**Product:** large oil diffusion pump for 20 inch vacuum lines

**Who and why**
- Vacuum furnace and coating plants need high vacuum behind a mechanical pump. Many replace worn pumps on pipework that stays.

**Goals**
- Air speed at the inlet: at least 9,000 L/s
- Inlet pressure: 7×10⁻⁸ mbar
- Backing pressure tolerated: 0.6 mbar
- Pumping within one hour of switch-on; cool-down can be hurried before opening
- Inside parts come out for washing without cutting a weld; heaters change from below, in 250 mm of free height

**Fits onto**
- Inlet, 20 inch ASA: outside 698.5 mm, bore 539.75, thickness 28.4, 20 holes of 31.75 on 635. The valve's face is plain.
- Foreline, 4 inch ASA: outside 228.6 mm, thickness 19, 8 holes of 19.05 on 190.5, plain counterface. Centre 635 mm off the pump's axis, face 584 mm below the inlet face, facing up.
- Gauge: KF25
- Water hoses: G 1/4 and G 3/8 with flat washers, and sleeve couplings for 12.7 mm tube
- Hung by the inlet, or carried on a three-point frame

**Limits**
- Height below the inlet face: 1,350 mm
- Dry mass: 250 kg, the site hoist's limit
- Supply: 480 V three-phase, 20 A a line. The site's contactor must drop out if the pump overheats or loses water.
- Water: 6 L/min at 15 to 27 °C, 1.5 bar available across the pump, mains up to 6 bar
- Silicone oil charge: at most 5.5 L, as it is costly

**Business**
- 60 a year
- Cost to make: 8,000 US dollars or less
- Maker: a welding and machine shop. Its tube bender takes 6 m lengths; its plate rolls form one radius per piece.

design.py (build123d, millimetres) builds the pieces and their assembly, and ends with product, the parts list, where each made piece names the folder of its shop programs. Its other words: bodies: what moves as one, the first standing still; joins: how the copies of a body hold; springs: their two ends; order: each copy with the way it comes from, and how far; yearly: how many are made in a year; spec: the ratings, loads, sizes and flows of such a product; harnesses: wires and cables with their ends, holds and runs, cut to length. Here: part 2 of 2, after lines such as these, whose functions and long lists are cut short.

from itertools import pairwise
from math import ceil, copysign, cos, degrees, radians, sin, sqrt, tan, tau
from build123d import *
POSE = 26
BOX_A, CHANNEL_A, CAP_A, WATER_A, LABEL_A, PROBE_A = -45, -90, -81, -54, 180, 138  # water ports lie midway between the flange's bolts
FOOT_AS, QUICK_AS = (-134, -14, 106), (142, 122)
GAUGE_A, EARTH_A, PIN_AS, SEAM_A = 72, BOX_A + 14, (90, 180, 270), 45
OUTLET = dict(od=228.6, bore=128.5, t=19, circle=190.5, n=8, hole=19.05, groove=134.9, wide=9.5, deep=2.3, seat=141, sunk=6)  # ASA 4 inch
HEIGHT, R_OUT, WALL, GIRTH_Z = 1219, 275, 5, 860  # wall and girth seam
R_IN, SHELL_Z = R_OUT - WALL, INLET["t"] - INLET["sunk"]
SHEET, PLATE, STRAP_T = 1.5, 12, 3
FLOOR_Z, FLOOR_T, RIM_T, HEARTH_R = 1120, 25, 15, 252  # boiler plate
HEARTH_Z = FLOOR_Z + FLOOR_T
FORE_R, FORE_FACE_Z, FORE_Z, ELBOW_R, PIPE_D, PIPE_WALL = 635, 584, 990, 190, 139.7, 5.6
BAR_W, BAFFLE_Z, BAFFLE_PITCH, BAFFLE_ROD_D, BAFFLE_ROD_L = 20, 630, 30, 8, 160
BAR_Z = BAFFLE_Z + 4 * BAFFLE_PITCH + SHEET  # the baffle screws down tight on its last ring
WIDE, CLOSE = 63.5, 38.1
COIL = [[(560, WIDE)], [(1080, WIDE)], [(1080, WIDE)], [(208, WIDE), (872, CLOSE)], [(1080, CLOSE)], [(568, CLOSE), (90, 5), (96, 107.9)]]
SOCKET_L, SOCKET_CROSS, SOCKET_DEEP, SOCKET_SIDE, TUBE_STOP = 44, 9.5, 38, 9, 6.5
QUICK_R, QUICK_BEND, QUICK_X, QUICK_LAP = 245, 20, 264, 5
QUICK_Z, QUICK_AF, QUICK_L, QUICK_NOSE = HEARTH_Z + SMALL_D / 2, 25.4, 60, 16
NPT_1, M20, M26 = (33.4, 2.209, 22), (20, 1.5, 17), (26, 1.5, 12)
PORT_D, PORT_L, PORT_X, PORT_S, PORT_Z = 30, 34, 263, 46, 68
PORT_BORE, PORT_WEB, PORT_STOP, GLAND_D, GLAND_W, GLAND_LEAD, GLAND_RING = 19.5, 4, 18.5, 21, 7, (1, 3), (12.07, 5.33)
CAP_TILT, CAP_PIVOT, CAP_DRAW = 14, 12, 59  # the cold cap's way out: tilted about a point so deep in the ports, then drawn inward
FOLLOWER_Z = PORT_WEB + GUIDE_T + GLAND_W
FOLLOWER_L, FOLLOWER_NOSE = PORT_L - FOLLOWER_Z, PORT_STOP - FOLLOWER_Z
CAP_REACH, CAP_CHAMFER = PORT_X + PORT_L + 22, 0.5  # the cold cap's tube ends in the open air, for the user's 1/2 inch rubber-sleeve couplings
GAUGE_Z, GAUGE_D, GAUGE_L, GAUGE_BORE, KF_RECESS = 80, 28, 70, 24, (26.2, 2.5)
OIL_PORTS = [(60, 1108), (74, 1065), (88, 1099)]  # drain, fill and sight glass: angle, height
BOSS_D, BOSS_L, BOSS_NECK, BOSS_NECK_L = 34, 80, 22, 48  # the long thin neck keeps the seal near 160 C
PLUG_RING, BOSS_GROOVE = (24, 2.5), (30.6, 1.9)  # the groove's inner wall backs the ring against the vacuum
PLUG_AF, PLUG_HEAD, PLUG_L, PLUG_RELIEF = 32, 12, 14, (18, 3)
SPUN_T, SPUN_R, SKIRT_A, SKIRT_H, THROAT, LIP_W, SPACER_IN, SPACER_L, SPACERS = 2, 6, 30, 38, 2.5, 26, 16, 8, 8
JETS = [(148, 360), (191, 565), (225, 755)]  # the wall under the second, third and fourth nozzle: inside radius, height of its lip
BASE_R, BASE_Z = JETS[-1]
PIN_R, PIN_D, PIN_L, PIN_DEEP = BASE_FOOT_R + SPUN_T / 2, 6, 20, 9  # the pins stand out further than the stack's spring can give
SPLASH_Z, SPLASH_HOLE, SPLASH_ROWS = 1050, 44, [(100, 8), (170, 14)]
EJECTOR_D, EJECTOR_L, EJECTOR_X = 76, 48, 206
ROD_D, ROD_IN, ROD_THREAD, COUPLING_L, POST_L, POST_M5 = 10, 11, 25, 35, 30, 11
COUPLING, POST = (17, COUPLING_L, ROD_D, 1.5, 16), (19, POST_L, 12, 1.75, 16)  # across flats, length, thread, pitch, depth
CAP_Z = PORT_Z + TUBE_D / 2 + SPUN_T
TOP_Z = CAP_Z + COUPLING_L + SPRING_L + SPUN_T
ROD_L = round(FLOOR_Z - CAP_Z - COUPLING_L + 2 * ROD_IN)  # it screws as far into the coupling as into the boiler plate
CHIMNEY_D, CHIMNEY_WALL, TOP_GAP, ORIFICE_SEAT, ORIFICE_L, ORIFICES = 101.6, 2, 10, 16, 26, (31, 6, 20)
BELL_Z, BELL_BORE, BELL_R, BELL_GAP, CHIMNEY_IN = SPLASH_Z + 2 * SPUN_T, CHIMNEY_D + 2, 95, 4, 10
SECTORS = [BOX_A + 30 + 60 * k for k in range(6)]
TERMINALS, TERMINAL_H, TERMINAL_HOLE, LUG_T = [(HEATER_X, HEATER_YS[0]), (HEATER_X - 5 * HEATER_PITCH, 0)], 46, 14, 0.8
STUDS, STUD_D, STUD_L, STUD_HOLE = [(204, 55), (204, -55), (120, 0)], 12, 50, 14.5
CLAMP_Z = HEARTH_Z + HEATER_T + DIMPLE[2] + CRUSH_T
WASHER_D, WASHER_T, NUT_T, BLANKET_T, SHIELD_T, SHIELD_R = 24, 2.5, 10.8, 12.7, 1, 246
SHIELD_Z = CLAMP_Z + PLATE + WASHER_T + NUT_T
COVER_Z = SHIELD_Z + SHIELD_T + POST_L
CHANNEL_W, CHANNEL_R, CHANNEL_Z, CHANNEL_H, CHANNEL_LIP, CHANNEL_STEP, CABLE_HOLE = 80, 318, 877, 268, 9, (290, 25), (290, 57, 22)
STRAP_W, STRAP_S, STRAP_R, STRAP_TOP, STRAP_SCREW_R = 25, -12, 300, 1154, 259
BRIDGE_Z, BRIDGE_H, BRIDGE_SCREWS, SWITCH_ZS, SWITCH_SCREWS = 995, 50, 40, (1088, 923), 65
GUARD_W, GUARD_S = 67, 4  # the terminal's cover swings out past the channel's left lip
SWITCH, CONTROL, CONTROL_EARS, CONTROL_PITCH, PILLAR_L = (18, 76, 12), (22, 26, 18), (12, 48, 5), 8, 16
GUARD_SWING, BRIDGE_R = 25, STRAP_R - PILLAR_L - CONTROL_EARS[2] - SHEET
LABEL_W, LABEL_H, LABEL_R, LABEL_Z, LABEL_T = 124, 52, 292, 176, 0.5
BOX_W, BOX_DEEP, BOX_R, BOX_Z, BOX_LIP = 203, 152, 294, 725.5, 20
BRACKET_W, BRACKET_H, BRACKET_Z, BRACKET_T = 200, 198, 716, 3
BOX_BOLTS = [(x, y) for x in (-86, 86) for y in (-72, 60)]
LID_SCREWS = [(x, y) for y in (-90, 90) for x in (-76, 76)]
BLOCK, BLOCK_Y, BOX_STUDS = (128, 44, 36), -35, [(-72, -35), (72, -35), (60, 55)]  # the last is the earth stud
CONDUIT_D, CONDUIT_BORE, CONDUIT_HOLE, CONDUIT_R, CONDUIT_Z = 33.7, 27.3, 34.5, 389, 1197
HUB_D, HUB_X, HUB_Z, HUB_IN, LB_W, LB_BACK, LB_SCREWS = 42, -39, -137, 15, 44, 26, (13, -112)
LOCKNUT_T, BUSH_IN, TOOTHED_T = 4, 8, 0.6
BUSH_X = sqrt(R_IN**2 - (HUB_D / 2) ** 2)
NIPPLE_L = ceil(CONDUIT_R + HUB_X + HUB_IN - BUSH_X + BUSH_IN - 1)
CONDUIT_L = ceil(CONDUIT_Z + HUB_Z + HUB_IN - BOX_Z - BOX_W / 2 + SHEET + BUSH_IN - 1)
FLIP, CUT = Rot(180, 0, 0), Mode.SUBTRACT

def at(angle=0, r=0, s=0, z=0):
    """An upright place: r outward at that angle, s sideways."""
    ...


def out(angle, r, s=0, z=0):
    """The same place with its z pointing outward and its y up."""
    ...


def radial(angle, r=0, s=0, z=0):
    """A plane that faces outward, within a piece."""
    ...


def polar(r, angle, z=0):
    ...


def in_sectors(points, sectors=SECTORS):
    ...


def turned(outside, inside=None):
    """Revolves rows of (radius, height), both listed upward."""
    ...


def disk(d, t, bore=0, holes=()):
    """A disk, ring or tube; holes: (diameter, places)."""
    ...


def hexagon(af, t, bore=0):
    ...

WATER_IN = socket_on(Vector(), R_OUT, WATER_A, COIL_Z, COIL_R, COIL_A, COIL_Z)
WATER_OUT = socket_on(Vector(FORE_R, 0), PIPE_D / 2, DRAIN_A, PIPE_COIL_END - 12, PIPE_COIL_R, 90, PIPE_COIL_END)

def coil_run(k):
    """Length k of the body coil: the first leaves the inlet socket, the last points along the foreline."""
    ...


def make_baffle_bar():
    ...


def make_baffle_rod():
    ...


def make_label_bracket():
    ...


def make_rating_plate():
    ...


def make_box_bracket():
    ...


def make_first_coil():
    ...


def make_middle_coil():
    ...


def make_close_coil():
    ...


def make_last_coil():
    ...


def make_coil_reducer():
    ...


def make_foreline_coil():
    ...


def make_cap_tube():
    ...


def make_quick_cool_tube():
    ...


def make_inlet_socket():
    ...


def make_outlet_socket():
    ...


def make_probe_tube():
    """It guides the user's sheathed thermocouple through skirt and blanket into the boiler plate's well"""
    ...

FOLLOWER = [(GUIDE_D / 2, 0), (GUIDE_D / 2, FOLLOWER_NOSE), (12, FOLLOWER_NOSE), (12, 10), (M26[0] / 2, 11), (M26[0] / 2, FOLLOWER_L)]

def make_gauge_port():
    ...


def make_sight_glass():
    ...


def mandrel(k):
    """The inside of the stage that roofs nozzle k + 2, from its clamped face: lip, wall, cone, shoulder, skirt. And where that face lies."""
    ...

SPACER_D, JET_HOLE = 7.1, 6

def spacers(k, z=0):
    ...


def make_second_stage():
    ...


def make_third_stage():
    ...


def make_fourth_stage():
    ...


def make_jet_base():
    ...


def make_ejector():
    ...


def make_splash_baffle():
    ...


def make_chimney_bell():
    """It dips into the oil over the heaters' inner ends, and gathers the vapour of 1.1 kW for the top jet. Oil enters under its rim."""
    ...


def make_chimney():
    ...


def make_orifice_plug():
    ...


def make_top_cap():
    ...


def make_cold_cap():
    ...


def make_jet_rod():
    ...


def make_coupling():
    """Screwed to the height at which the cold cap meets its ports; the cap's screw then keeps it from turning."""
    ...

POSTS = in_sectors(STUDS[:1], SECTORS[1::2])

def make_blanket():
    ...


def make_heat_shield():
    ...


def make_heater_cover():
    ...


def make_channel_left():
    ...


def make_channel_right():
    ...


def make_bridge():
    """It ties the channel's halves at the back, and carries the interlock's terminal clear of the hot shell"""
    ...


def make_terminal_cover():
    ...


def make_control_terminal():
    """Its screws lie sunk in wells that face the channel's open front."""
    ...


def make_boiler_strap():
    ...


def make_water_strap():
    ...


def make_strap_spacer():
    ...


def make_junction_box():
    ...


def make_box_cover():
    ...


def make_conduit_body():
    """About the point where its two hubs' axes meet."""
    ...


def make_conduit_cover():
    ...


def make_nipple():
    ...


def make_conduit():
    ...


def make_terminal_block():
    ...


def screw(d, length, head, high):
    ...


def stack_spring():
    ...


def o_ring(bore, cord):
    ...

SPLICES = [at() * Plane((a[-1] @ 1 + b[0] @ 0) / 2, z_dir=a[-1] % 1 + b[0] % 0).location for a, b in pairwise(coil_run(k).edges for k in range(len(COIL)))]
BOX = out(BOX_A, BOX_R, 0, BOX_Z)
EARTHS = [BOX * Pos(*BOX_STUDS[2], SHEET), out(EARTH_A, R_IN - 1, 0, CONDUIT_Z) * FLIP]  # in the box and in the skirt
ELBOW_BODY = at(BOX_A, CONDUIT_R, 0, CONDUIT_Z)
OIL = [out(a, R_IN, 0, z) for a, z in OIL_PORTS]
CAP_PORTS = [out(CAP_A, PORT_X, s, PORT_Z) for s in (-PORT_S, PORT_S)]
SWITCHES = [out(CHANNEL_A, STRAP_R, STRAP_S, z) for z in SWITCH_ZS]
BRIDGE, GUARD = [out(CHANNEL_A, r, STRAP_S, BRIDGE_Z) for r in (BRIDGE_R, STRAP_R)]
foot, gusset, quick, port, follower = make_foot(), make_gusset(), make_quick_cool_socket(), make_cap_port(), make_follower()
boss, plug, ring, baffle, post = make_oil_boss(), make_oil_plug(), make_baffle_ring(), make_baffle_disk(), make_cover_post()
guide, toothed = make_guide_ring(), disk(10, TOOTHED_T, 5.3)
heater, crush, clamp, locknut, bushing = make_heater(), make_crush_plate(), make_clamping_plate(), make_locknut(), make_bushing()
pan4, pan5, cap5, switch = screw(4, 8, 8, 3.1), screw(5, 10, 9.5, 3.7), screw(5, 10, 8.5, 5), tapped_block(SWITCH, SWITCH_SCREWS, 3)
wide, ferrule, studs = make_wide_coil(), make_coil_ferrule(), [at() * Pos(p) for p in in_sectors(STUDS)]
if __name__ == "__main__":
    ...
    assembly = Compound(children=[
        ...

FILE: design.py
        at(0, FORE_R, 0, FORE_FACE_Z + OUTLET["deep"] - 1.5) * o_ring(133, 3),  # Foreline O-ring-1
        at(0, FORE_R, 0, BAR_Z) * make_baffle_bar(),  # Baffle bar-1
        at(0, FORE_R, 0, BAR_Z + PLATE) * FLIP * make_baffle_rod(),  # Baffle rod-1
        *[at(0, FORE_R, 0, BAFFLE_Z + BAFFLE_PITCH * k) * ring for k in (0, 2, 4)],  # Baffle ring
        *[at(0, FORE_R, 0, BAFFLE_Z + BAFFLE_PITCH * k) * baffle for k in (1, 3)],  # Baffle disk
        at() * WATER_IN[0] * make_inlet_socket(),  # Inlet socket-1
        at() * make_first_coil(),  # First coil-1
        *[at(z=3 * k * WIDE) * wide for k in (0, 1)],  # Wide coil
        at() * make_middle_coil(),  # Middle coil-1
        at() * make_close_coil(),  # Close coil-1
        at() * make_last_coil(),  # Last coil-1
        *[place * ferrule for place in SPLICES],  # Coil ferrule
        out(0, *coil_run(len(COIL) - 1).at) * make_coil_reducer(),  # Coil reducer-1
        at() * make_foreline_coil(),  # Foreline coil-1
        at() * WATER_OUT[0] * make_outlet_socket(),  # Outlet socket-1
        at(z=QUICK_Z) * make_quick_cool_tube(),  # Quick-cool tube-1
        *[out(a, QUICK_X, 0, QUICK_Z) * Rot(0, 0, 30) * quick for a in QUICK_AS],  # Quick-cool socket
        at(PROBE_A, z=HEARTH_Z) * make_probe_tube(),  # Probe tube-1
        *[place * port for place in CAP_PORTS],  # Cap port
        *[place * Pos(0, 0, PORT_WEB) * guide for place in CAP_PORTS],  # Guide ring
        *[place * Pos(0, 0, FOLLOWER_Z - GLAND_W / 2) * o_ring(*GLAND_RING) for place in CAP_PORTS],  # Port O-ring
        *[place * Pos(0, 0, FOLLOWER_Z) * follower for place in CAP_PORTS],  # Follower
        out(GAUGE_A, R_IN - 1, 0, GAUGE_Z) * make_gauge_port(),  # Gauge port-1
        *[place * boss for place in OIL],  # Oil boss
        *[place * Pos(0, 0, BOSS_L - BOSS_GROOVE[1] / 2) * o_ring(*PLUG_RING) for place in OIL],  # Plug O-ring
        *[place * Pos(0, 0, BOSS_L) * plug for place in OIL[:2]],  # Oil plug
        OIL[2] * Pos(0, 0, BOSS_L) * make_sight_glass(),  # Sight glass-1
        out(LABEL_A, LABEL_R, 0, LABEL_Z) * make_label_bracket(),  # Label bracket-1
        out(LABEL_A, LABEL_R, 0, LABEL_Z) * make_rating_plate(),  # Rating plate-1
        *[at(a, PIN_R, 0, FLOOR_Z + PIN_DEEP) * FLIP * disk(PIN_D, PIN_L) for a in PIN_AS],  # Locating pin
        at(z=FLOOR_Z + ROD_IN) * FLIP * make_jet_rod(),  # Jet rod-1
        at(z=FLOOR_Z) * FLIP * hexagon(16, 8.4, ROD_D),  # Rod nut-1
        at(z=BASE_Z) * make_jet_base(),  # Jet base-1
        at(z=SPLASH_Z) * make_splash_baffle(),  # Splash baffle-1
        at(z=BELL_Z) * make_chimney_bell(),  # Chimney bell-1
        out(0, EJECTOR_X, 0, FORE_Z) * make_ejector(),  # Ejector-1
        at(z=mandrel(2)[1]) * make_fourth_stage(),  # Fourth stage-1
        at(z=mandrel(1)[1]) * make_third_stage(),  # Third stage-1
        at(z=mandrel(0)[1]) * make_second_stage(),  # Second stage-1
        *[at() * Pos(p) * FLIP * disk(SPACER_D, SPACER_L, 5) for k in range(3) for p in spacers(k, JETS[k][1])],  # Jet spacer
        *[at() * Pos(p) * FLIP * cap5 for k in range(3) for p in spacers(k, JETS[k][1] - SPACER_L - SPUN_T)],  # Jet screw
        at(z=TOP_Z + ORIFICE_SEAT) * make_chimney(),  # Chimney-1
        at(z=TOP_Z) * make_orifice_plug(),  # Orifice plug-1
        at(z=TOP_Z) * make_top_cap(),  # Top cap-1
        at(z=CAP_Z + COUPLING_L) * stack_spring(),  # Stack spring-1
        at(z=CAP_Z + COUPLING_L) * FLIP * make_coupling(),  # Coupling-1
        at(z=CAP_Z) * make_cold_cap(),  # Cold cap-1
        at(CAP_A, z=PORT_Z) * make_cap_tube(),  # Cap tube-1
        at(z=CAP_Z - SPUN_T) * FLIP * pan5,  # Cold cap screw-1
        *[Pos(0, 0, HEARTH_Z) * place * disk(STUD_D, STUD_L) for place in studs],  # Weld stud
        *[at(a, z=HEARTH_Z) * heater for a in SECTORS],  # Heater
        *[at(a, z=CLAMP_Z) * FLIP * crush for a in SECTORS],  # Crush plate
        *[at(a, z=CLAMP_Z) * clamp for a in SECTORS],  # Clamping plate
        *[Pos(0, 0, CLAMP_Z + PLATE) * place * disk(WASHER_D, WASHER_T, STUD_D + 1) for place in studs],  # Clamp washer
        *[Pos(0, 0, SHIELD_Z - NUT_T) * place * hexagon(18, NUT_T, STUD_D) for place in studs],  # Clamp nut
        at(z=CLAMP_Z + PLATE) * make_blanket(),  # Blanket-1
        at(z=SHIELD_Z) * make_heat_shield(),  # Heat shield-1
        *[at(z=SHIELD_Z + SHIELD_T) * Pos(p) * post for p in POSTS],  # Cover post
        *[at(z=HEARTH_Z + TERMINAL_H + LUG_T) * Pos(p) * hexagon(7, 3.2, 4) for p in in_sectors(TERMINALS)],  # Terminal nut
        at(z=COVER_Z) * make_heater_cover(),  # Heater cover-1
        *[at(z=COVER_Z + SHEET + TOOTHED_T) * Pos(p) * pan5 for p in POSTS],  # Cover screw
        at(CHANNEL_A, STRAP_SCREW_R, STRAP_S, FLOOR_Z + RIM_T) * make_strap_spacer(),  # Strap spacer-1
        at(CHANNEL_A, STRAP_SCREW_R, STRAP_S, STRAP_TOP) * screw(5, 25, 8.5, 5),  # Strap screw-1
        SWITCHES[0] * make_boiler_strap(),  # Boiler strap-1
        SWITCHES[1] * make_water_strap(),  # Water strap-1
        SWITCHES[0] * Pos(0, 0, -STRAP_T) * switch,  # Boiler thermostat-1
        SWITCHES[1] * Pos(0, 0, -STRAP_T) * switch,  # Water thermostat-1
        *[place * Pos(0, y * SWITCH_SCREWS / 2) * screw(3, 10, 5.5, 3) for place in SWITCHES for y in (-1, 1)],  # Thermostat screw
        out(CHANNEL_A, 0, 0, CHANNEL_Z) * make_channel_left(),  # Channel left-1
        out(CHANNEL_A, 0, 0, CHANNEL_Z) * make_channel_right(),  # Channel right-1
        BRIDGE * Pos(-STRAP_S, 0) * make_bridge(),  # Bridge-1
        *[BRIDGE * Pos(0, y * BRIDGE_SCREWS / 2, SHEET) * disk(4, 12) for y in (-1, 1)],  # Bridge stud
        BRIDGE * Pos(0, 0, SHEET) * make_control_terminal(),  # Control terminal-1
        *[GUARD * Pos(0, y * BRIDGE_SCREWS / 2, -PILLAR_L) * hexagon(7, PILLAR_L, 4) for y in (-1, 1)],  # Bridge pillar
        GUARD * make_terminal_cover(),  # Terminal cover-1
        *[GUARD * Pos(0, y * BRIDGE_SCREWS / 2, SHEET) * pan4 for y in (-1, 1)],  # Bridge screw
        out(BOX_A, BOX_R, 0, BRACKET_Z) * make_box_bracket(),  # Box bracket-1
        BOX * make_junction_box(),  # Junction box-1
        *[BOX * Pos(x, y, SHEET) * screw(6, 12, 10, 6) for x, y in BOX_BOLTS],  # Box bolt
        *[BOX * Pos(x, y, -BRACKET_T) * FLIP * hexagon(10, 5.2, 6) for x, y in BOX_BOLTS],  # Box nut
        *[BOX * Pos(x, y) * disk(5, 16) for x, y in BOX_STUDS[:2]],  # Block stud
        BOX * Pos(*BOX_STUDS[2]) * disk(5, 16),  # Earth stud-1
        BOX * Pos(0, BLOCK_Y, SHEET) * make_terminal_block(),  # Terminal block-1
        EARTHS[1] * turned([(4.5, -1), (4.5, 0), (2.5, 0), (2.5, 12)]),  # Body earth stud-1
        *[place * Pos(0, 0, z) * toothed for z in (0, TOOTHED_T + LUG_T) for place in EARTHS],  # Toothed washer
        *[at(z=COVER_Z + SHEET) * Pos(p) * toothed for p in POSTS],  # Toothed washer
        *[BOX * Pos(x, y, BOX_DEEP + SHEET) * toothed for x, y in LID_SCREWS],  # Toothed washer
        *[BOX * Pos(x, y, SHEET + 5) * hexagon(8, 4.7, 5) for x, y in BOX_STUDS[:2]],  # Stud nut
        *[place * Pos(0, 0, LUG_T + 2 * TOOTHED_T) * hexagon(8, 4.7, 5) for place in EARTHS],  # Stud nut
        *[BOX * Pos(x, y, BOX_DEEP - SHEET) * FLIP * turned([(3.2, -0.9), (3.2, 0), (4.35, 0), (4.35, 2)], [(2.5, -0.9), (2.5, 2)]) for x, y in LID_SCREWS],  # Clinch nut
        BOX * Pos(0, 0, BOX_DEEP) * make_box_cover(),  # Box cover-1
        *[BOX * Pos(x, y, BOX_DEEP + SHEET + TOOTHED_T) * pan5 for x, y in LID_SCREWS],  # Box screw
        ELBOW_BODY * Plane.YZ.offset(HUB_X + HUB_IN).location * FLIP * make_nipple(),  # Nipple-1
        ELBOW_BODY * make_conduit_body(),  # Conduit body-1
        ELBOW_BODY * Plane.YZ.offset(LB_BACK).location * make_conduit_cover(),  # Conduit cover-1
        *[ELBOW_BODY * radial(0, LB_BACK + SHEET, 0, z).location * pan4 for z in LB_SCREWS],  # Conduit screw
        ELBOW_BODY * Pos(0, 0, HUB_Z + HUB_IN) * FLIP * make_conduit(),  # Conduit-1
        *[out(BOX_A, r, 0, CONDUIT_Z) * locknut for r in (R_OUT, CONDUIT_R + HUB_X - LOCKNUT_T)],  # Locknut
        *[at(BOX_A, CONDUIT_R, 0, z) * locknut for z in (CONDUIT_Z + HUB_Z - LOCKNUT_T, BOX_Z + BOX_W / 2)],  # Locknut
        out(BOX_A, BUSH_X, 0, CONDUIT_Z) * FLIP * bushing,  # Bushing-1
        at(BOX_A, CONDUIT_R, 0, BOX_Z + BOX_W / 2 - SHEET) * FLIP * bushing,  # Bushing-2
    ])


# ---------------------------------------------------------------- product
def made(material, finish, *names, **more):
    return {name: {"folder": name.lower().replace(" ", "_").replace("-", "_"), "material": material, "finish": finish, **more} for name in names}


def stainless(size, *names):
    return {name: {"bought": size, "material": STAINLESS, "finish": "stainless steel"} for name in names}


def unit(name, material, finish, grams, *threads):
    return {"bought": name, "material": material, "finish": finish, "grams": grams, "threads": list(threads)}


def thread(male, size, start, end):
    start, end = [p if isinstance(p, tuple) else (0, 0, p) for p in (start, end)]
    return {"male": male, "d": size[0], "pitch": size[1], "from": start, "to": end}


def copies(name, last, first=1):
    return [f"{name}-{k}" for k in range(first, last + 1)]


def at_nozzle(name, k):
    return copies(name, SPACERS * (k + 1), SPACERS * k + 1)


def joined(how, base, *others):
    return [[other, base, how] for other in others]


def way(angle, length=1):
    return polar(length, POSE + angle)


def spot(place, *point):
    return (place * Pos(*point)).position


def put(side, travel, *names):
    return {"put": list(names), "from": side, "travel": travel}


def group(name, first, *steps):
    return {"group": name, "steps": [{"put": [first]}, *steps]}


STEEL, THIN, STAINLESS, SHEET_ALU = "mild steel S235", "steel DC01", "stainless steel 304", "aluminium 5052-H32"
GREY, BLACK, LIGHT = "#666b66 paint", "#17181c paint", "#a9b4b9 paint"
ABOVE, BELOW, M10, M8 = (0, 0, 1), (0, 0, -1), (10, 1.5), (8, 1.25)

PIECES = {
    # The body is painted outside only: seal faces, threads and all that sees vacuum stay bare
    **made(STEEL, GREY, "Shell", "Foreline cone", "Foreline pipe", inside="steel"), **made(STEEL, BLACK, "Boiler shell", inside="steel"),
    **made(STEEL, GREY, "Inlet flange", "Foreline flange", "Box bracket"),
    **made(STAINLESS, GREY, "Cap port"),
    **made(STEEL, BLACK, "Foot", "Gusset", "Oil boss", "Nipple", "Conduit"),
    **made(STEEL, "steel", "Boiler plate", "Baffle bar"),
    **made(STEEL, "blackened steel", "Clamping plate"),
    **made(THIN, GREY, "Label bracket"),
    **made(THIN, BLACK, "Channel left", "Channel right", "Bridge", "Terminal cover", "Heater cover"),
    **made(THIN, LIGHT, "Junction box", "Box cover"),
    **made(STAINLESS, BLACK, "Quick-cool socket", "Probe tube"),
    **made(STAINLESS, "stainless steel", "Baffle rod", "Baffle ring", "Baffle disk", "Quick-cool tube", "Gauge port", "Guide ring", "Oil plug", "Jet rod", "Coupling", "Cover post", "Crush plate", "Heat shield"),
    **made(SHEET_ALU, "aluminium", "Jet base", "Fourth stage", "Third stage", "Second stage", "Top cap", "Splash baffle", "Chimney bell"),
    **made("aluminium 6061-T6", "aluminium", "Chimney", "Orifice plug", "Ejector"),
    **made("copper", "tin", "First coil", "Wide coil", "Middle coil", "Close coil", "Last coil", "Foreline coil"),
    **made("copper", "nickel", "Cold cap", "Cap tube"),
    **made("brass C260", "brass", "Boiler strap", "Water strap", "Rating plate"),
    **made("copper", "copper", "Coil ferrule", "Strap spacer"),
    **made("brass C360", "brass", "Follower"),
    **made("brass C360", GREY, "Inlet socket", "Outlet socket"),
    **made("ceramic fibre board", "white", "Blanket"),
    **stainless("ISO4762 M5x10", "Jet screw"), **stainless("ISO4762 M5x25", "Strap screw"), **stainless("ISO4762 M3x10", "Thermostat screw"),
    **stainless("ISO4762 M6x12", "Box bolt"), **stainless("ISO4032 M6", "Box nut"), **stainless("ISO4032 M5", "Stud nut"), **stainless("ISO4032 M4", "Terminal nut"),
    **stainless("ISO7045 M5x10", "Cold cap screw", "Cover screw", "Box screw"), **stainless("ISO7045 M4x8", "Bridge screw", "Conduit screw"),
    **stainless("ISO4032 M10", "Rod nut"), **stainless("ISO4032 M12", "Clamp nut"), **stainless("ISO7089 M12", "Clamp washer"),
    **stainless("STANDOFF M5x8", "Jet spacer"), **stainless("STUD M5x16", "Block stud", "Earth stud"), **stainless("CLINCH M5", "Clinch nut"),
    **{name: {"bought": f"ORING {size}", "material": "rubber FKM"} for name, size in
       (("Inlet O-ring", "544x8.4"), ("Foreline O-ring", "133x3"), ("Port O-ring", "12.07x5.33"), ("Plug O-ring", "24x2.5"))},
    "Elbow": unit("butt-weld elbow 139.7 x 5.6, 90 degrees, radius 190, EN 10253", STEEL, GREY, 5500),
    "Coil reducer": unit("wrought copper reducing coupling for tubes 12.7 and 9.53, ASME B16.22", "copper", "copper", 6),
    "Sight glass": unit("fused sight glass plug M20x1.5, 300 C", STAINLESS, "stainless steel", 85, thread(True, M20, -PLUG_RELIEF[1], -PLUG_L)),
    "Weld stud": unit("weld stud M12x50, class 4.8, ISO 13918", STEEL, "steel", 40, thread(True, (STUD_D, 1.75), 18, STUD_L)),
    "Body earth stud": unit("flanged weld stud M5x12", STAINLESS, "stainless steel", 2, thread(True, (5, 0.8), 1, 12)),
    # The pin's three ridges, 6.3 across, are left out
    "Locating pin": unit("grooved pin 6x20, ISO 8740", STAINLESS, "stainless steel", 3.5),
    # It seats the 10 kg stack with 130 N, and gives the 5 mm by which the warming stack outgrows the rod; it is solid after 7.5
    "Stack spring": unit("compression spring, wire 2.5, outside 17.5, free length 38, 16 N/mm, ends ground", "nickel alloy 718", "steel", 16),
    "Heater": unit("tubular heater 480 V 2000 W, flattened sheath", "nickel alloy 625", "steel", 380,
                   *[thread(True, (4, 0.7), (*p, TERMINAL_H), (*p, TERMINAL_H + 6)) for p in TERMINALS]),
    **{f"{name} thermostat": unit(f"surface thermostat, thermal cut-out, normally closed, opens at {opens} C, 240 V 5 A", STAINLESS, "stainless steel", 45,
                                  *[thread(False, (3, 0.5), (0, y * SWITCH_SCREWS / 2, 0), (0, y * SWITCH_SCREWS / 2, -SWITCH[2])) for y in (-1, 1)])
       for name, opens in (("Boiler", 199), ("Water", 85))},
    "Control terminal": unit("ceramic terminal block, 3 poles, sunk screws, 250 V 10 A", "ceramic steatite", "black", 35),
    "Bridge stud": unit("weld stud M4x12", STAINLESS, "stainless steel", 1, thread(True, (4, 0.7), 1, 12)),
    "Bridge pillar": unit("hexagon spacer M4x16, tapped through", STAINLESS, "stainless steel", 4, thread(False, (4, 0.7), 0, PILLAR_L)),
    "Terminal block": unit("distribution terminal block, 3 poles and earth, 4 outlets a pole, 600 V 60 A", "bakelite", "black plastic", 350),
    "Conduit body": unit("conduit body LB, 1 inch", "aluminium A380", BLACK, 330,
                         thread(False, NPT_1, (HUB_X, 0, 0), (HUB_X + HUB_IN + 2, 0, 0)), thread(False, NPT_1, HUB_Z, HUB_Z + HUB_IN + 2),
                         *[thread(False, (4, 0.7), (LB_BACK, 0, z), (LB_BACK - 9, 0, z)) for z in LB_SCREWS]),
    "Toothed washer": unit("toothed lock washer M5, DIN 6797 A", STAINLESS, "stainless steel", 0.3),
    "Conduit cover": unit("cover for a 1 inch conduit body", THIN, BLACK, 70),
    "Locknut": unit("conduit locknut, 1 inch", STEEL, BLACK, 16, thread(False, NPT_1, 0, LOCKNUT_T)),
    "Bushing": unit("conduit bushing, 1 inch", STEEL, "zinc steel", 50, thread(False, NPT_1, 0, BUSH_IN)),
}
PLANNED = {
    "Cap port": [thread(False, M26, PORT_L, PORT_L - M26[2])], "Follower": [thread(True, M26, FOLLOWER[-3][1], FOLLOWER_L)],
    "Oil boss": [thread(False, M20, BOSS_L, BOSS_L - M20[2])], "Oil plug": [thread(True, M20, -PLUG_RELIEF[1], -PLUG_L)],
    "Jet rod": [thread(True, M10, 0, ROD_THREAD), thread(True, M10, ROD_L - ROD_THREAD, ROD_L)], "Boiler plate": [thread(False, M10, 0, ROD_IN + 3)],
    **{name: [thread(False, (d, pitch), 0, depth), thread(False, (5, 0.8), length, length - POST_M5)]
       for name, (_, length, d, pitch, depth) in (("Coupling", COUPLING), ("Cover post", POST))},
    "Baffle rod": [thread(True, M8, 0, PLATE + 2)], "Baffle bar": [thread(False, M8, 0, PLATE)],
    **{name: [thread(True, NPT_1, 0, NPT_1[2]), thread(True, NPT_1, length - NPT_1[2], length)] for name, length in (("Nipple", NIPPLE_L), ("Conduit", CONDUIT_L))},
}

COILS = ["First coil-1", *copies("Wide coil", 2), "Middle coil-1", "Close coil-1", "Last coil-1"]
JOINS = [
    # Vacuum seams are TIG welded all round, and the inlet flange is stitched outside; the studs are arc stud welded
    *joined("weld", "Shell-1", "Inlet flange-1", "Boiler shell-1", "Gauge port-1", "Label bracket-1", "Box bracket-1"),
    *joined("weld", "Boiler shell-1", "Boiler plate-1", "Foreline cone-1", "Probe tube-1", "Body earth stud-1", "Channel left-1", "Channel right-1",
            *copies("Foot", 3), *copies("Gusset", 3), *copies("Oil boss", 3), *copies("Quick-cool socket", 2)),
    *[[f"Gusset-{k}", f"Foot-{k}", "weld"] for k in (1, 2, 3)],
    *joined("weld", "Elbow-1", "Foreline cone-1", "Foreline pipe-1"), *joined("weld", "Foreline pipe-1", "Foreline flange-1", "Baffle bar-1"),
    *joined("weld", "Boiler plate-1", *copies("Weld stud", 18)), *joined("weld", "Bridge-1", "Channel left-1", "Channel right-1", *copies("Bridge stud", 2)),
    *joined("weld", "Baffle rod-1", *copies("Baffle ring", 3), *copies("Baffle disk", 2)),
    *joined("weld", "Jet base-1", "Splash baffle-1", "Ejector-1"), ["Chimney bell-1", "Splash baffle-1", "weld"], ["Second stage-1", "Chimney-1", "weld"],
    *joined("solder", "Shell-1", *COILS, *copies("Cap port", 2)), *[[f"Coil ferrule-{k}", coil, "solder"] for k, pair in enumerate(pairwise(COILS), 1) for coil in pair],
    ["First coil-1", "Inlet socket-1", "solder"], *joined("solder", "Last coil-1", "Boiler shell-1", "Water strap-1", "Coil reducer-1"),
    *joined("solder", "Foreline coil-1", "Coil reducer-1", "Foreline cone-1", "Foreline pipe-1", "Outlet socket-1"),
    ["Inlet socket-1", "Shell-1", "solder"], ["Outlet socket-1", "Foreline pipe-1", "solder"], ["Cap tube-1", "Cold cap-1", "solder"],
    *joined("solder", "Quick-cool tube-1", "Boiler plate-1", *copies("Quick-cool socket", 2)), *joined("solder", "Strap spacer-1", "Boiler plate-1", "Boiler strap-1"),
    # Spacers, studs and nuts are self-clinching, and the pins hold by their ridges
    *[[f"Jet spacer-{k + 1}", ("Third stage-1", "Fourth stage-1", "Jet base-1")[k // SPACERS], "press"] for k in range(3 * SPACERS)],
    *joined("press", "Junction box-1", "Earth stud-1", *copies("Block stud", 2), *copies("Clinch nut", 4)),
    *joined("press", "Boiler plate-1", *copies("Locating pin", 3)),
    ["Rating plate-1", "Label bracket-1", "glue"],
    # Each flange O-ring is stretched 1% over the inner wall of its groove, and drawn at its free size
    ["Inlet O-ring-1", "Inlet flange-1", "press"], ["Foreline O-ring-1", "Foreline flange-1", "press"],
]

ORDER = [
    # The boiler is welded up first, short enough to reach from both ends. The oil bosses' seams are dressed flush before the plate goes in;
    # the plate has its fillet on the heater side, and inside a sealing pass of 2 mm, which stays under the drain's bore
    {"put": ["Boiler shell-1"]}, *[put(way(a), 30, f"Oil boss-{k}") for k, (a, _) in enumerate(OIL_PORTS, 1)], put(ABOVE, 120, "Boiler plate-1"),
    {"put": ["Probe tube-1"], "path": [way(PROBE_A, -70), (0, 0, 90)]}, put(ABOVE, 90, *copies("Weld stud", 18)), put(ABOVE, 90, "Quick-cool tube-1"),
    *[put(way(a), 30, f"Quick-cool socket-{k}") for k, a in enumerate(QUICK_AS, 1)], put(Plane(EARTHS[1]).z_dir, 20, "Body earth stud-1"),
    # The boiler strap is screwed down and then brazed, so that the cut-out's heat crosses no dry joint
    put(ABOVE, 100, "Strap spacer-1"), put(way(CHANNEL_A), 60, "Boiler strap-1"), put(ABOVE, 100, "Strap screw-1"), put(way(0), 40, "Foreline cone-1"),
    *[put(way(a), 30, f"{name}-{k}") for name in ("Foot", "Gusset") for k, a in enumerate(FOOT_AS, 1)],
    put(BELOW, 280, *copies("Locating pin", 3)), put(BELOW, 30, "Shell-1"),
    # The coils are wound, brazed to one length and pressure tested on the bench, sprung open a little and slid on before elbow, ports and flange;
    # they are soldered down only when all welding and brazing is done
    group("coil", COILS[0], *[step for k, along in enumerate((Plane(place).z_dir for place in SPLICES), 1)
                              for step in (put(along, 10, f"Coil ferrule-{k}"), {"put": [COILS[k]], "path": [along * 10, (0, 0, 100)]})]),
    put(BELOW, 900, "@coil"), put(way(0), 20, "Coil reducer-1"), put(way(0), 200, "Foreline coil-1"), put(way(-90), 160, "Elbow-1"),
    group("riser", "Foreline pipe-1", put(ABOVE, 40, "Baffle bar-1"), put(BELOW, 30, "Foreline flange-1")), put(BELOW, 180, "@riser"),
    put(way(CAP_A), 40, *copies("Cap port", 2)), put(way(GAUGE_A), 30, "Gauge port-1"), put(BELOW, 30, "Inlet flange-1"),
    *[{"put": [f"{name} socket-1"], "path": [Plane(at() * place).x_dir * -8, Plane(at() * place).z_dir * 90]} for name, (place, _, _) in (("Inlet", WATER_IN), ("Outlet", WATER_OUT))],
    put(way(LABEL_A), 40, "Label bracket-1"), put(way(BOX_A), 40, "Box bracket-1"), put(way(CHANNEL_A), 60, "Water strap-1"),
    group("bridge", "Bridge-1", put(way(CHANNEL_A), 20, *copies("Bridge stud", 2))),
    group("channel", "Channel left-1", put(way(CHANNEL_A + 90), 90, "@bridge"), put(way(CHANNEL_A + 90), 90, "Channel right-1")), put(way(CHANNEL_A), 60, "@channel"),
    put(way(LABEL_A), 20, "Rating plate-1"),
    # Heaters: the nuts get anti-seize and 28 Nm
    *[put(ABOVE, 90, *copies(name, n)) for name, n in (("Heater", 6), ("Crush plate", 6), ("Clamping plate", 6), ("Clamp washer", 18), ("Clamp nut", 18), ("Blanket", 1), ("Heat shield", 1))],
    put(ABOVE, 50, *copies("Cover post", 3)),
    # Conduit, box and thermostats
    put(Plane(EARTHS[1]).z_dir, 20, "Toothed washer-2"),
    group("nipple", "Nipple-1", put(way(BOX_A, -1), 30, "Locknut-1"), put(way(BOX_A), 30, "Locknut-2"), put(way(BOX_A), 30, "Conduit body-1")),
    put(way(BOX_A), 30, "@nipple"), {"put": ["Bushing-1"], "path": [way(BOX_A, -7.5), (0, 0, 50)]},
    group("conduit", "Conduit-1", put(ABOVE, 30, "Locknut-3"), put(BELOW, 30, "Locknut-4")), put(BELOW, 30, "@conduit"),
    group("box", "Junction box-1", put(way(BOX_A, -1), 20, "Earth stud-1", *copies("Block stud", 2)),
          *[{"put": copies("Clinch nut", last, last - 1), "path": [way(BOX_A, -5), (0, 0, up), way(BOX_A, 30)]} for up, last in ((30, 2), (-30, 4))],
          put(way(BOX_A), 170, "Terminal block-1"), put(way(BOX_A), 170, *copies("Stud nut", 2), "Toothed washer-1")),
    {"put": ["@box"], "path": [(0, 0, -15), way(BOX_A, 200)]}, {"put": ["Bushing-2"], "path": [(0, 0, -25), way(BOX_A, 100)]},
    *[put(way(BOX_A + 90, side), 30, *copies("Box nut", last, last - 1)) for side, last in ((-1, 2), (1, 4))], put(way(BOX_A), 170, *copies("Box bolt", 4)),
    put(way(CHANNEL_A), 50, "Control terminal-1"), put(way(CHANNEL_A), 50, *copies("Bridge pillar", 2)),
    {"put": ["Boiler thermostat-1", "Water thermostat-1"], "path": [way(CHANNEL_A + 90, 28), way(CHANNEL_A, 50)]}, put(way(CHANNEL_A), 30, *copies("Thermostat screw", 4)),
    {**put(way(CHANNEL_A - 90 + GUARD_SWING), 80, "Terminal cover-1"), "turn": {"at": spot(GUARD, GUARD_S - STRAP_S + GUARD_W / 2, 0, 0), "axis": ABOVE, "angle": GUARD_SWING}},
    put(way(CHANNEL_A), 30, *copies("Bridge screw", 2)),
    put(ABOVE, 50, *copies("Terminal nut", 12)), *[put(Plane(place).z_dir, 20, f"{name}-{k}") for k, place in enumerate(EARTHS, 3) for name in ("Toothed washer", "Stud nut")],
    put(ABOVE, 30, "Heater cover-1"), put(ABOVE, 30, *copies("Toothed washer", 7, 5)), put(ABOVE, 30, *copies("Cover screw", 3)),
    put(way(BOX_A), 30, "Box cover-1", "Conduit cover-1"), put(way(BOX_A), 30, *copies("Toothed washer", 11, 8)), put(way(BOX_A), 30, *copies("Box screw", 4), *copies("Conduit screw", 2)),
    # The jet stack is screwed together on the bench and lowered through the inlet, for which the pump is turned upright
    *[group(name, f"{name} stage-1", put(ABOVE, 20, *at_nozzle("Jet spacer", k))) for k, name in enumerate(("Third", "Fourth"))],

    group("chimney", "Chimney-1", put(BELOW, 320, "Second stage-1")), group("bell", "Splash baffle-1", put(ABOVE, 20, "Chimney bell-1")),
    group("stack", "Jet base-1", put(ABOVE, 20, *at_nozzle("Jet spacer", 2)), put(way(0), 40, "Ejector-1"), put(ABOVE, 90, "@bell"),
          put(BELOW, 60, "@Fourth"), put(BELOW, 20, *at_nozzle("Jet screw", 2)), put(BELOW, 60, "@Third"), put(BELOW, 20, *at_nozzle("Jet screw", 1)),
          put(BELOW, 800, "@chimney"), put(BELOW, 20, *at_nozzle("Jet screw", 0))),
    group("rod", "Jet rod-1", put(ABOVE, 30, "Rod nut-1")), put(BELOW, 1150, "@rod"), put(BELOW, 1150, "@stack"),
    *[put(BELOW, 200, name) for name in ("Orifice plug-1", "Top cap-1", "Stack spring-1", "Coupling-1")],
    # The cold cap's legs are passed aslant through the empty ports, and the cap is swung down onto the coupling
    group("cold cap", "Cold cap-1", put(BELOW, 20, "Cap tube-1")),
    {"put": ["@cold cap"], "turn": {"at": spot(CAP_PORTS[0], 0, 0, CAP_PIVOT), "axis": way(CAP_A - 90), "angle": CAP_TILT},
     "path": [way(CAP_A, -CAP_DRAW).rotate(Axis((0, 0, 0), way(CAP_A - 90)), CAP_TILT), (0, 0, -170)]},
    put(BELOW, 100, "Cold cap screw-1"), *[put(way(CAP_A), 60, *copies(name, 2)) for name in ("Guide ring", "Port O-ring", "Follower")],
    # Baffle, plugs and flange seals
    group("baffle", "Baffle rod-1", *[put(BELOW, 160, f"Baffle {name}") for name in ("ring-3", "disk-2", "ring-2", "disk-1", "ring-1")]), put(BELOW, 220, "@baffle"),
    *[put(way(a), 30, name) for k, (a, _) in enumerate(OIL_PORTS, 1) for name in (f"Plug O-ring-{k}", f"Oil plug-{k}" if k < 3 else "Sight glass-1")],
    put(BELOW, 20, "Inlet O-ring-1", "Foreline O-ring-1"),
]

# Three parallel pairs of heaters in delta: name, sector, terminal, phase
LEADS = sorted([(f"h{k + 1}{'xy'[n]}", a, n, (k // 2 + n) % 3) for k, a in enumerate(SECTORS) for n in (0, 1)], key=lambda lead: lead[3])
SKIRT = at(BOX_A)
POLES = [{"on": "Terminal block-1", "by": "ferrule", "at": spot(BOX, (k - 1.5) * BLOCK[0] / 4, BLOCK_Y + BLOCK[1] / 2, 22),
          "out": ABOVE, "row": way(BOX_A + 90), "pitch": 6} for k in range(4)]
THROUGH_CONDUIT = [spot(SKIRT, r, 0, z) for r, z in ((CONDUIT_R, CONDUIT_Z - 300), (CONDUIT_R, CONDUIT_Z - 50), (CONDUIT_R - 30, CONDUIT_Z), (SHIELD_R, CONDUIT_Z))]
SIDEWAYS = {"out": way(CHANNEL_A - 90), "row": ABOVE}

HARNESSES = [
    # Nickel leads for 450 C in a glass sleeve. The fused supply is the user's, and comes to the block through a knockout
    {"name": "Heater leads", "after": "Box bolt-1",
     "ends": {**dict(zip(("L1", "L2", "L3", "PE"), POLES)),
              **{name: {"on": stud, "by": "ring M5", "at": spot(place, 0, 0, TOOTHED_T), "out": leaves, "row": Plane(place).z_dir}
                 for name, stud, place, leaves in zip(("case", "body"), ("Earth stud-1", "Body earth stud-1"), EARTHS, (BELOW, way(EARTH_A - 100)))},
              **{name: {"on": f"Heater-{name[1]}", "by": "ring M4", "at": spot(at(a), *TERMINALS[n], HEARTH_Z + TERMINAL_H), "out": way(a, -1), "row": ABOVE}
                 for name, a, n, _ in LEADS}},
     "holds": {"box": {"at": spot(SKIRT, CONDUIT_R - 4, 0, BOX_Z + 72), "along": ABOVE},
               **{name: {"at": spot(SKIRT, r, 0, CONDUIT_Z), "along": way(BOX_A, -1)} for name, r in (("skirt", 200), ("hub", 0))}},
     "runs": [*[[pole, length, "box"] for pole, length in (("L1", 125), ("L2", 115), ("L3", 115), ("PE", 125))], ["PE", 60, "case"],
              {"via": ["box", 595, *THROUGH_CONDUIT, "skirt", 200, "hub"], "cover": "white sleeve"}, ["skirt", 90, "body"],
              *[["hub", (225, 80)[n], name] for name, _, n, _ in LEADS]],
     "wires": [*[[f"L{phase + 1}", f"L{phase + 1}.{k % 4 + 1}", f"{name}.1", f"AWG14 nickel mica 600 V {('brown', 'orange', 'yellow')[phase]}", 4.2]
                 for k, (name, _, _, phase) in enumerate(LEADS)],
               ["PE", "PE.1", "body.1", "AWG12 nickel mica 600 V green-yellow"], ["PE", "PE.2", "case.1", "AWG12 600 V green-yellow"]]},
    # Both thermostats lie in series with the coil of the user's contactor. Their sleeved leads lie behind the straps, on the terminal's left;
    # the user's cable comes to its right side, through a 1/2 inch gland or conduit fitting in the channel's side hole
    {"name": "Interlock", "after": "Thermostat screw-1",
     "ends": {"boiler": {"on": "Boiler thermostat-1", "by": "lead", "at": spot(SWITCHES[0], -SWITCH[0] / 2, -26, -9), "pitch": 4, **SIDEWAYS},
              "water": {"on": "Water thermostat-1", "by": "lead", "at": spot(SWITCHES[1], -SWITCH[0] / 2, 26, -9), "pitch": 4, **SIDEWAYS},
              "control": {"on": "Control terminal-1", "by": "screw", "at": spot(BRIDGE, -CONTROL[0] / 2, 0, SHEET + 8), "pitch": CONTROL_PITCH, **SIDEWAYS}},
     "runs": [{"via": [end, length, *[spot(BRIDGE, -20, y, SHEET + 11) for y in ys], "control"], "cover": "sleeve", "dressed": True}
              for end, length, ys in (("boiler", 76, (52, 15)), ("water", 55, (-31, -15)))],
     "wires": [[net, a, b, "AWG18 PTFE black", 0.5] for net, a, b in
               (("COIL", "control.3", "boiler.1"), ("LINK", "boiler.2", "control.2"), ("LINK", "control.2", "water.1"), ("RETURN", "water.2", "control.1"))]},
]

product = {
    "name": "Oil diffusion pump, 20 inch",
    "yearly": 60,
    "pieces": {name: {**piece, **({"threads": PLANNED[name]} if name in PLANNED else {})} for name, piece in PIECES.items()},
    "bodies": {"pump": ["Shell-1"]},
    "joins": JOINS,
    "springs": [{"copy": "Stack spring-1", "from": ["pump", spot(at(), 0, 0, CAP_Z + COUPLING_L)], "to": ["pump", spot(at(), 0, 0, TOP_Z - SPUN_T)]}],
    "order": ORDER,
    "harnesses": HARNESSES,
    "spec": {
        "size": [None, None, HEIGHT], "grams": 227000, "volts": 480, "watts": 12000, "mbar": 7e-8, "range_c": [15, 277], "meets": ["silicone oil"],
        "vacuum": ["Shell-1", "Boiler shell-1", "Boiler plate-1", "Foreline cone-1", "Elbow-1", "Foreline pipe-1", "Inlet flange-1", "Foreline flange-1",
                   "Gauge port-1", *copies("Oil boss", 3)],
        "wetted": [*COILS, "Coil reducer-1", "Foreline coil-1", "Cap tube-1", "Quick-cool tube-1", "Inlet socket-1", "Outlet socket-1", *copies("Quick-cool socket", 2)],
        "hot": {"Boiler plate-1": 277, **dict.fromkeys(copies("Heater", 6), 550)},
        # The foreline flange has the class 150 drilling, but is flat faced, 19 thick and grooved for vacuum
        "mates": [["Inlet flange-1", "ASA 20 inch flange, PCD 635", spot(at(), 0, 0, 0), BELOW], ["Foreline flange-1", "class 150 flange 4", spot(at(), FORE_R, 0, FORE_FACE_Z), BELOW],
                  ["Gauge port-1", "KF25 flange", spot(at(GAUGE_A), R_IN - 1 + GAUGE_L, 0, GAUGE_Z), way(GAUGE_A)],
                  ["Inlet socket-1", "G1/4"], ["Outlet socket-1", "G1/4"],
                  *[[copy, "G3/8"] for copy in copies("Quick-cool socket", 2)],
                  *[["Cap tube-1", "tube 12.7", spot(place, 0, 0, CAP_REACH - PORT_X), way(CAP_A)] for place in CAP_PORTS]],
        "loads": [{"in": name, "bar": 6} for name in (*COILS, "Foreline coil-1", "Cap tube-1")],
        "flows": [{"of": "water", "bar": 4, "bore": 7, "in": a, "out": b} for a, b in (
            [spot(at() * place, 0, 0, SOCKET_L - 3) for place, _, _ in (WATER_IN, WATER_OUT)], [spot(place, 0, 0, CAP_REACH - PORT_X - 3) for place in CAP_PORTS],
            [spot(at(a), QUICK_X + QUICK_L - 3, 0, QUICK_Z) for a in QUICK_AS])]
        + [{"of": "air", "bore": 12, "in": spot(at(), R_IN / 2, 0, 10), "out": spot(at(), FORE_R, 0, FORE_FACE_Z + 10)}],
    },
}
